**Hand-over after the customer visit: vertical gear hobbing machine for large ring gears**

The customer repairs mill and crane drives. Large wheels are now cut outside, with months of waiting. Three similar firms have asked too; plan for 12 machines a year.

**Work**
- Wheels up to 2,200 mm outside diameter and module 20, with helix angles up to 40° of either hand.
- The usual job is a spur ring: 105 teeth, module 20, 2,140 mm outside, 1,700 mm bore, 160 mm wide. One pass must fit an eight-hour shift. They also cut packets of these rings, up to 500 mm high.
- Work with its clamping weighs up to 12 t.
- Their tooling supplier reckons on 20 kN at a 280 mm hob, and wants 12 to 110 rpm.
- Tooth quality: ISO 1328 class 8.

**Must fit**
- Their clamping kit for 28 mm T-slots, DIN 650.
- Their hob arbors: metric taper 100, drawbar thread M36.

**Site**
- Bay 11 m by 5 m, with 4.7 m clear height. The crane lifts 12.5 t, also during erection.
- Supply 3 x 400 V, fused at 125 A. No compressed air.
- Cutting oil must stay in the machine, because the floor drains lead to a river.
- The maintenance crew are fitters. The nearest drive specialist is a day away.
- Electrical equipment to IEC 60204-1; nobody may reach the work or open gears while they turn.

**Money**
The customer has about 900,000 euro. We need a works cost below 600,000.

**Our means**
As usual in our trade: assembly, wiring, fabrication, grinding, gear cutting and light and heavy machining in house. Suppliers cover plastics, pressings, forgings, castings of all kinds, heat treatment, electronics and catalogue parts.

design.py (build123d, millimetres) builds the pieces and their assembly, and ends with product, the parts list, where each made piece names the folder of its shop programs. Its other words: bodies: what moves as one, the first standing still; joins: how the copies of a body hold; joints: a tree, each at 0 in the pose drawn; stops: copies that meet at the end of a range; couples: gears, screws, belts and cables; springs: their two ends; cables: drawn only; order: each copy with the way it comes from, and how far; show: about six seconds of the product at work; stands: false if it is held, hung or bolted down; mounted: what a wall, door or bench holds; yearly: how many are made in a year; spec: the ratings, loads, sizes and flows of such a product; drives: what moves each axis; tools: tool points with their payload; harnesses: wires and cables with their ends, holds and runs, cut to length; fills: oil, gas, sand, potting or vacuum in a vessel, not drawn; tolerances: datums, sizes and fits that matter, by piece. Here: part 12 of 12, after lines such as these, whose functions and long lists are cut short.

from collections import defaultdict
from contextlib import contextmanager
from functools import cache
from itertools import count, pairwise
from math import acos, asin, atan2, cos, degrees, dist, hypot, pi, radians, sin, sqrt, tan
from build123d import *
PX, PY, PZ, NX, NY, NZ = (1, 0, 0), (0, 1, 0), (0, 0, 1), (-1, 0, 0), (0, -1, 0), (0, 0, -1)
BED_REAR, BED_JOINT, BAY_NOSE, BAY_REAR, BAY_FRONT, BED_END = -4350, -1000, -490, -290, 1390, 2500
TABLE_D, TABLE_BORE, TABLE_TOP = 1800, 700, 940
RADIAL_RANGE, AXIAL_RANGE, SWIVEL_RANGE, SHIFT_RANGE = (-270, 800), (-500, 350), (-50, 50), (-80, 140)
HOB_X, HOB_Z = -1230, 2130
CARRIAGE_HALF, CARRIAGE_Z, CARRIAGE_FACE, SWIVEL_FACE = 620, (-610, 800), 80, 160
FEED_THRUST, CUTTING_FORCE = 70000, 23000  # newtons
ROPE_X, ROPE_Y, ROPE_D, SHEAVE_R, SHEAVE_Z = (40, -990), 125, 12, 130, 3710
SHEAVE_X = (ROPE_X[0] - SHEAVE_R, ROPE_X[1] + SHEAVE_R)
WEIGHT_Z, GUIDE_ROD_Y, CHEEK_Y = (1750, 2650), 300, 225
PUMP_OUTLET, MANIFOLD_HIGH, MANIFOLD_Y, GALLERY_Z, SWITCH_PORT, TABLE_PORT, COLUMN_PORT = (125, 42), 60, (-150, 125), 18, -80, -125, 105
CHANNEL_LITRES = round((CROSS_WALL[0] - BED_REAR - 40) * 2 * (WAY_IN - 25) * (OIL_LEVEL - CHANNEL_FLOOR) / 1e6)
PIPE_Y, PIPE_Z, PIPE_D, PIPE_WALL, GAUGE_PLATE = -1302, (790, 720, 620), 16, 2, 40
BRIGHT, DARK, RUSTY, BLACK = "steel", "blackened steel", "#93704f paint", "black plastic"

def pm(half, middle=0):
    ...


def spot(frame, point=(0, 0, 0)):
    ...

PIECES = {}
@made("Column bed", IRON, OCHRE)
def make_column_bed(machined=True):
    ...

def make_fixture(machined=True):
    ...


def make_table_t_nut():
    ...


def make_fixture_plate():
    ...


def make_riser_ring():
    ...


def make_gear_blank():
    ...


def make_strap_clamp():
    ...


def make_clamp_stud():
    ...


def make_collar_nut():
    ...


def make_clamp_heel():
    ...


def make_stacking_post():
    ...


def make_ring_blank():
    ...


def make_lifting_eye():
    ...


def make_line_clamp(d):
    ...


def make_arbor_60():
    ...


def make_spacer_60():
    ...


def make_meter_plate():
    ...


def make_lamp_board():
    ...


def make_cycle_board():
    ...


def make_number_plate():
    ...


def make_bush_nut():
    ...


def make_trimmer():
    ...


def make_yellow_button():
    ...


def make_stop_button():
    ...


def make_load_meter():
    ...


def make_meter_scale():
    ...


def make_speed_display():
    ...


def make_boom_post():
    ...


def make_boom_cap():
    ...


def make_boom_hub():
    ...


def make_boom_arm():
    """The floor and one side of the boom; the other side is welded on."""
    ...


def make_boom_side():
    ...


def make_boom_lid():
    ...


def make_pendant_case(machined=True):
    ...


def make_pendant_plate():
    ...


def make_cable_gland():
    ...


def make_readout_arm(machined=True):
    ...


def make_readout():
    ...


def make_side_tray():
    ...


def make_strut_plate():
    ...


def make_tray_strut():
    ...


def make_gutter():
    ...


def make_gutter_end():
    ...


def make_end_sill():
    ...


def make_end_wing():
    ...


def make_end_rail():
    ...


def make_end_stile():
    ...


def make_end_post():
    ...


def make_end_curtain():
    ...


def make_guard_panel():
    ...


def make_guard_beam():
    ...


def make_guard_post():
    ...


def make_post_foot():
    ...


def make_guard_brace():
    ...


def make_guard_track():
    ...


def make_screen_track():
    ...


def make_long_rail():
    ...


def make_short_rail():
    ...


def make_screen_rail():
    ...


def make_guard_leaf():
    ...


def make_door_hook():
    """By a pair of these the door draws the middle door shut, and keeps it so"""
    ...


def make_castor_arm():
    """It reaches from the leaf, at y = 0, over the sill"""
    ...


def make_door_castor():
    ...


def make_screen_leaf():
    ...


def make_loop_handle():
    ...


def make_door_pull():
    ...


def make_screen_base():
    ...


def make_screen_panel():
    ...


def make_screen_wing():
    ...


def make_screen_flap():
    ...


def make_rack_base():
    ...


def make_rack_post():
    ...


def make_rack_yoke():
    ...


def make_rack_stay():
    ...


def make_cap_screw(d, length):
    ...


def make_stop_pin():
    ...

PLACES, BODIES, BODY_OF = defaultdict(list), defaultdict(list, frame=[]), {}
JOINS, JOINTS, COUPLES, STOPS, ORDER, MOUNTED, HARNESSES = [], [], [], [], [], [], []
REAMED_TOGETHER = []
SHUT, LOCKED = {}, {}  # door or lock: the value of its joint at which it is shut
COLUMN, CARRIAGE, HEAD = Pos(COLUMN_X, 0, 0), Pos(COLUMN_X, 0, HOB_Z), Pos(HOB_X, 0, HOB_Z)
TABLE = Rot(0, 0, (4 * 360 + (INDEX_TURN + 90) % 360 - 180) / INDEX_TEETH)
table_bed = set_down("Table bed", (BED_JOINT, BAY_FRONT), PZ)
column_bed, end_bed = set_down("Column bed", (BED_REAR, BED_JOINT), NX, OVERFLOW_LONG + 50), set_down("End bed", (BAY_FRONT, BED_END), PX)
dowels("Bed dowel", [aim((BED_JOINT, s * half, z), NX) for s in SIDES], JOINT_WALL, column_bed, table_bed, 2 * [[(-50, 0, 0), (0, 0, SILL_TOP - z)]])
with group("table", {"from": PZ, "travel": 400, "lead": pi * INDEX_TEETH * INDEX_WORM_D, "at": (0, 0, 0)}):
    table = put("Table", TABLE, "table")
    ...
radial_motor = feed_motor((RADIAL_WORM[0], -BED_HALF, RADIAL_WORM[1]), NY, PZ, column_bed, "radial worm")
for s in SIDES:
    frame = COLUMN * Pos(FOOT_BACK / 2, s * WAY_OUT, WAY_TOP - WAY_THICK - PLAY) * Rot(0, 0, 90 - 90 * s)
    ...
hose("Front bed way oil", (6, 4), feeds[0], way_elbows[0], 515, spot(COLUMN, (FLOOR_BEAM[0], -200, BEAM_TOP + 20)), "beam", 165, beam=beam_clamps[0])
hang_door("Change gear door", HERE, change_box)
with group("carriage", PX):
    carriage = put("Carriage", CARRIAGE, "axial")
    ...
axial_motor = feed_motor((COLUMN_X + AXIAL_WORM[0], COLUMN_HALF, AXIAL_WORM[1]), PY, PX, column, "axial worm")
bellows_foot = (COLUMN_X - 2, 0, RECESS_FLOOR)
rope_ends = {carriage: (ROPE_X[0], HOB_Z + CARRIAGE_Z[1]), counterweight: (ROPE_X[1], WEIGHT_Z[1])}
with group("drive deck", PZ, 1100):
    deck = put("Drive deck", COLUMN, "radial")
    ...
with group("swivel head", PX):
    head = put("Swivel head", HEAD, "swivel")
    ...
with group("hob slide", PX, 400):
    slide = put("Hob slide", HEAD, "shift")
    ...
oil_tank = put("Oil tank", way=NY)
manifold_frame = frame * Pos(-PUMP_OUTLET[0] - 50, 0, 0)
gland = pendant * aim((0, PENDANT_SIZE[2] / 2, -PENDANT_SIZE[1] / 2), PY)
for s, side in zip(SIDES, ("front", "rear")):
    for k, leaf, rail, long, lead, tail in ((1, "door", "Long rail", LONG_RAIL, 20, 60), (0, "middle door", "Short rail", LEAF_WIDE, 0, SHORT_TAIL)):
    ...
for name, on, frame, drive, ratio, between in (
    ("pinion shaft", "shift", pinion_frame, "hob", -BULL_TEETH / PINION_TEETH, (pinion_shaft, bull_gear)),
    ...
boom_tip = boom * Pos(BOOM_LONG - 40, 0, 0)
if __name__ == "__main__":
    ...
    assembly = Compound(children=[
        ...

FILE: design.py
        *[at * make_bush_nut() for at in PLACES["Bush nut"]],  # Bush nut
        *[at * make_yellow_button() for at in PLACES["Yellow button"]],  # Yellow button
        *[at * make_stop_button() for at in PLACES["Stop button"]],  # Stop button
        *[at * make_meter_plate() for at in PLACES["Meter plate"]],  # Meter plate
        *[at * make_trimmer() for at in PLACES["Trimmer"]],  # Trimmer
        *[at * make_load_meter() for at in PLACES["Load meter"]],  # Load meter
        *[at * make_meter_scale() for at in PLACES["Meter scale"]],  # Meter scale
        *[at * make_speed_display() for at in PLACES["Speed display"]],  # Speed display
        *[at * make_lamp_board() for at in PLACES["Lamp board"]],  # Lamp board
        *[at * make_cycle_board() for at in PLACES["Cycle board"]],  # Cycle board
        *[at * make_cap_screw(5, 16) for at in PLACES["Cap screw M5x16"]],  # Cap screw M5x16
        *[at * make_number_plate() for at in PLACES["Number plate"]],  # Number plate
        *[at * make_cap_screw(4, 10) for at in PLACES["Cap screw M4x10"]],  # Cap screw M4x10
        *[at * make_readout_arm() for at in PLACES["Readout arm"]],  # Readout arm
        *[at * make_readout() for at in PLACES["Readout"]],  # Readout
        *[at * make_boom_post() for at in PLACES["Boom post"]],  # Boom post
        *[at * make_line_clamp(18) for at in PLACES["Line clamp 18"]],  # Line clamp 18
        *[at * make_stop_pin() for at in PLACES["Stop pin"]],  # Stop pin
        *[at * make_boom_hub() for at in PLACES["Boom hub"]],  # Boom hub
        *[at * make_boom_arm() for at in PLACES["Boom arm"]],  # Boom arm
        *[at * make_boom_side() for at in PLACES["Boom side"]],  # Boom side
        *[at * make_cable_gland() for at in PLACES["Cable gland"]],  # Cable gland
        *[at * make_boom_lid() for at in PLACES["Boom lid"]],  # Boom lid
        *[at * make_boom_cap() for at in PLACES["Boom cap"]],  # Boom cap
        *[at * make_pendant_case() for at in PLACES["Pendant case"]],  # Pendant case
        *[at * make_pendant_plate() for at in PLACES["Pendant plate"]],  # Pendant plate
        *[at * make_table_t_nut() for at in PLACES["Table T-nut"]],  # Table T-nut
        *[at * make_fixture() for at in PLACES["Fixture"]],  # Fixture
        *[at * make_cap_screw(24, 110) for at in PLACES["Cap screw M24x110"]],  # Cap screw M24x110
        *[at * make_fixture_plate() for at in PLACES["Fixture plate"]],  # Fixture plate
        *[at * make_riser_ring() for at in PLACES["Riser ring"]],  # Riser ring
        *[at * make_gear_blank() for at in PLACES["Gear blank"]],  # Gear blank
        *[at * make_clamp_heel() for at in PLACES["Clamp heel"]],  # Clamp heel
        *[at * make_clamp_stud() for at in PLACES["Clamp stud"]],  # Clamp stud
        *[at * make_strap_clamp() for at in PLACES["Strap clamp"]],  # Strap clamp
        *[at * make_collar_nut() for at in PLACES["Collar nut"]],  # Collar nut
        *[at * make_stacking_post() for at in PLACES["Stacking post"]],  # Stacking post
        *[at * make_ring_blank() for at in PLACES["Ring blank"]],  # Ring blank
        *[at * make_lifting_eye() for at in PLACES["Lifting eye"]],  # Lifting eye
        *[at * make_end_sill() for at in PLACES["End sill"]],  # End sill
        *[at * make_end_wing() for at in PLACES["End wing"]],  # End wing
        *[at * make_guard_panel() for at in PLACES["Guard panel"]],  # Guard panel
        *[at * make_guard_beam() for at in PLACES["Guard beam"]],  # Guard beam
        *[at * make_guard_brace() for at in PLACES["Guard brace"]],  # Guard brace
        *[at * make_guard_track() for at in PLACES["Guard track"]],  # Guard track
        *[at * make_end_rail() for at in PLACES["End rail"]],  # End rail
        *[at * make_end_stile() for at in PLACES["End stile"]],  # End stile
        *[at * make_end_post() for at in PLACES["End post"]],  # End post
        *[at * make_end_curtain() for at in PLACES["End curtain"]],  # End curtain
        *[at * make_gutter() for at in PLACES["Gutter"]],  # Gutter
        *[at * make_gutter_end() for at in PLACES["Gutter end"]],  # Gutter end
        *[at * make_post_foot() for at in PLACES["Post foot"]],  # Post foot
        *[at * make_guard_post() for at in PLACES["Guard post"]],  # Guard post
        *[at * make_long_rail() for at in PLACES["Long rail"]],  # Long rail
        *[at * make_guard_leaf() for at in PLACES["Guard leaf"]],  # Guard leaf
        *[at * make_door_pull() for at in PLACES["Door pull"]],  # Door pull
        *[at * make_door_hook() for at in PLACES["Door hook"]],  # Door hook
        *[at * make_castor_arm() for at in PLACES["Castor arm"]],  # Castor arm
        *[at * make_door_castor() for at in PLACES["Door castor"]],  # Door castor
        *[at * make_cap_screw(8, 8) for at in PLACES["Cap screw M8x8"]],  # Cap screw M8x8
        *[at * make_short_rail() for at in PLACES["Short rail"]],  # Short rail
        *[at * make_strut_plate() for at in PLACES["Strut plate"]],  # Strut plate
        *[at * make_side_tray() for at in PLACES["Side tray"]],  # Side tray
        *[at * make_tray_strut() for at in PLACES["Tray strut"]],  # Tray strut
        *[at * make_screen_wing() for at in PLACES["Screen wing"]],  # Screen wing
        *[at * make_screen_base() for at in PLACES["Screen base"]],  # Screen base
        *[at * make_screen_panel() for at in PLACES["Screen panel"]],  # Screen panel
        *[at * make_screen_track() for at in PLACES["Screen track"]],  # Screen track
        *[at * make_screen_flap() for at in PLACES["Screen flap"]],  # Screen flap
        *[at * make_screen_rail() for at in PLACES["Screen rail"]],  # Screen rail
        *[at * make_screen_leaf() for at in PLACES["Screen leaf"]],  # Screen leaf
        *[at * make_loop_handle() for at in PLACES["Loop handle"]],  # Loop handle
        *[at * make_rack_base() for at in PLACES["Rack base"]],  # Rack base
        *[at * make_rack_post() for at in PLACES["Rack post"]],  # Rack post
        *[at * make_rack_yoke() for at in PLACES["Rack yoke"]],  # Rack yoke
        *[at * make_rack_stay() for at in PLACES["Rack stay"]],  # Rack stay
        *[at * make_arbor_60() for at in PLACES["Arbor 60"]],  # Arbor 60
        *[at * make_spacer_60() for at in PLACES["Spacer 60"]],  # Spacer 60
    ])

product = {
    "name": "Vertical gear hobbing machine, 2,500 mm",
    "yearly": 12,
    "pieces": PIECES,
    "bodies": dict(BODIES),
    "joins": JOINS,
    "joints": JOINTS,
    "stops": STOPS,
    "couples": COUPLES,
    "springs": [{"copy": "Way bellows-1", "from": ["radial", bellows_foot], "to": ["axial", (*bellows_foot[:2], HOB_Z + CARRIAGE_Z[0])]}],
    "drives": [
        {"joint": "hob", "by": main_motor, "rated": 3200, "peak": 4800, "speed": 740, "brake": True},  # 400 N m x belt 2.22 x gears 4 x 0.9; the brake stops the train in 0.4 s
        {"joint": "radial", "by": radial_motor, "rated": FEED_THRUST, "peak": 110000, "speed": 12.5, "brake": True},  # 20 N m x worm 40 x 0.5, on Tr80x10 at 0.28
        {"joint": "axial", "by": axial_motor, "rated": FEED_THRUST, "peak": 110000, "speed": 12.5, "brake": True},
        {"joint": "swivel", "by": swivel_motor, "rated": 7100, "peak": 10000, "speed": 1.1, "brake": True},  # 1200 N m x gears 6.25 x 0.95
        {"joint": "shift", "by": shift_motor, "rated": 20000, "peak": 30000, "speed": 2.7, "brake": False},  # 70 N m on Tr40x7 at 0.33
    ],
    "tools": [{"on": table, "at": (0, 0, TABLE_TOP), "payload_kg": 15000}, {"on": spindle, "at": spot(HEAD), "payload_kg": 250}],
    # Supplies: 3 x 400 V, 100 A from the mains to the isolator; 24 V, 10 A from the control supply. Oil: 25 bar, about 6 of the pump's 20 l/min go round. Coolant: 200 l/min at 2 bar, 4.1 m/s in its hoses.
    # Isolator > main breaker > main contactor > choke > main converter > main motor 37 kW (Feeder and Main motor cable: armature 3 x 70 mm2, field, tachometer, brake and fan 8 x 1.5).
    # Isolator > feed breaker > feed contactor > two converters > radial motor (Bed cables) and axial motor (Feeder, Axial motor cable), 4 kW with brakes and encoders, 8 x 1.5.
    # Isolator > small breaker > control supply, and > contactor > five starters > oil and coolant pumps (Bed cables); swivel motor, shift motor and blower (Feeder, then a cable each).
    # Safety controller < the stop buttons of panel and pendant in series, and seven door sensors, all on two channels; it drops the three contactors and the enable, and the brakes fall in.
    # Controller < oil pressure switch (Bed cables), radial, axial, swivel and shift limits and the pendant's buttons (Control feeder); the panel's boards hang on its bus. 24 V > fan, readout.
    # All that goes to the column runs in a chain along the bed's rear side, to the terminal box on the column's far side.
    "cables": [
        *({"d": ROPE_D, "finish": BRIGHT, "through": [
            ["axial", spot(COLUMN, (ROPE_X[0], y, rope_ends[carriage][1] + 70)), PZ], ["radial", spot(COLUMN, (ROPE_X[0], y, SHEAVE_Z)), PZ],
            *(["radial", spot(COLUMN, (x, y, SHEAVE_Z + SHEAVE_R)), NX] for x in SHEAVE_X), ["radial", spot(COLUMN, (ROPE_X[1], y, SHEAVE_Z)), NZ],
            ["counterweight", spot(COLUMN, (ROPE_X[1], y, WEIGHT_Z[1] + 70)), NZ]]} for y in pm(ROPE_Y)),
        {"d": 4, "finish": BRIGHT, "through": [["boom", spot(boom_tip), NZ], ["pendant", spot(gland, (25, 0, 0)), NZ]]},
    ],
    "harnesses": HARNESSES,
    "fills": [*({"in": name, "of": "mineral oil", "litres": litres} for name, litres in ((oil_tank, 44), (column_bed, CHANNEL_LITRES), (table_bed, 55), (slide, 3), (carriage, 1))),
              {"in": end_bed, "of": "cutting oil", "litres": 500}, {"in": head, "of": "mineral oil grease", "litres": 8}],
    "order": ORDER,
    "tolerances": {"together": REAMED_TOGETHER},
    "show": [
        {"move": {"radial": -200, "axial": 150, **LOCKED}, "seconds": 0.8},
        {"move": {"swivel": 25, "shift": 100}, "seconds": 0.8},
        {"move": {"swivel": -5, "shift": 20}, "seconds": 0.8},  # the lead angle of the right-hand hob
        {"move": {"radial": 18, "axial": 60}, "seconds": 0.8},
        {"move": {"hob": 2160, "axial": -300}, "seconds": 3, "steady": True},
        {"move": {"hob": 2880, "axial": -420, **SHUT}, "seconds": 1, "steady": True},
    ],
    "stands": False,  # the levelling mounts are grouted into the foundation; cabinet, duct and guard post are anchored
    "mounted": MOUNTED,
    "spec": {
        "grams": 41_000_000,
        "size": [9600, 3600, 4250], "volts": 400, "watts": 48000,
        "work": [{"drive": name, "by": "motor", "out": name, "travel": span[1] - span[0], "newtons": CUTTING_FORCE, "rated": FEED_THRUST} for name, span in (("radial", RADIAL_RANGE), ("axial", AXIAL_RANGE))],
        "loads": [{"on": table, "newtons": 150000, "way": NZ}, {"on": "Hob-1", "newtons": CUTTING_FORCE, "way": PZ}],
        "flows": [{"of": "oil", "bar": 25, "in": start, "out": end, "bore": bore} for start, end, bore in (
            (spot(manifold_frame, (44, 0, PUMP_OUTLET[1])), spot(manifold_frame, (0, TABLE_PORT, MANIFOLD_HIGH - 4)), 4),
            ((BAY_FRONT - 45, PIPE_Y, PIPE_Z[2]), (BAY_FRONT - 45, PIPE_Y, PIPE_Z[0]), 2.5))],
        "mates": [[table, "T-slot 28", spot(TABLE, (550, 0, TABLE_TOP)), PZ]],
    },
}
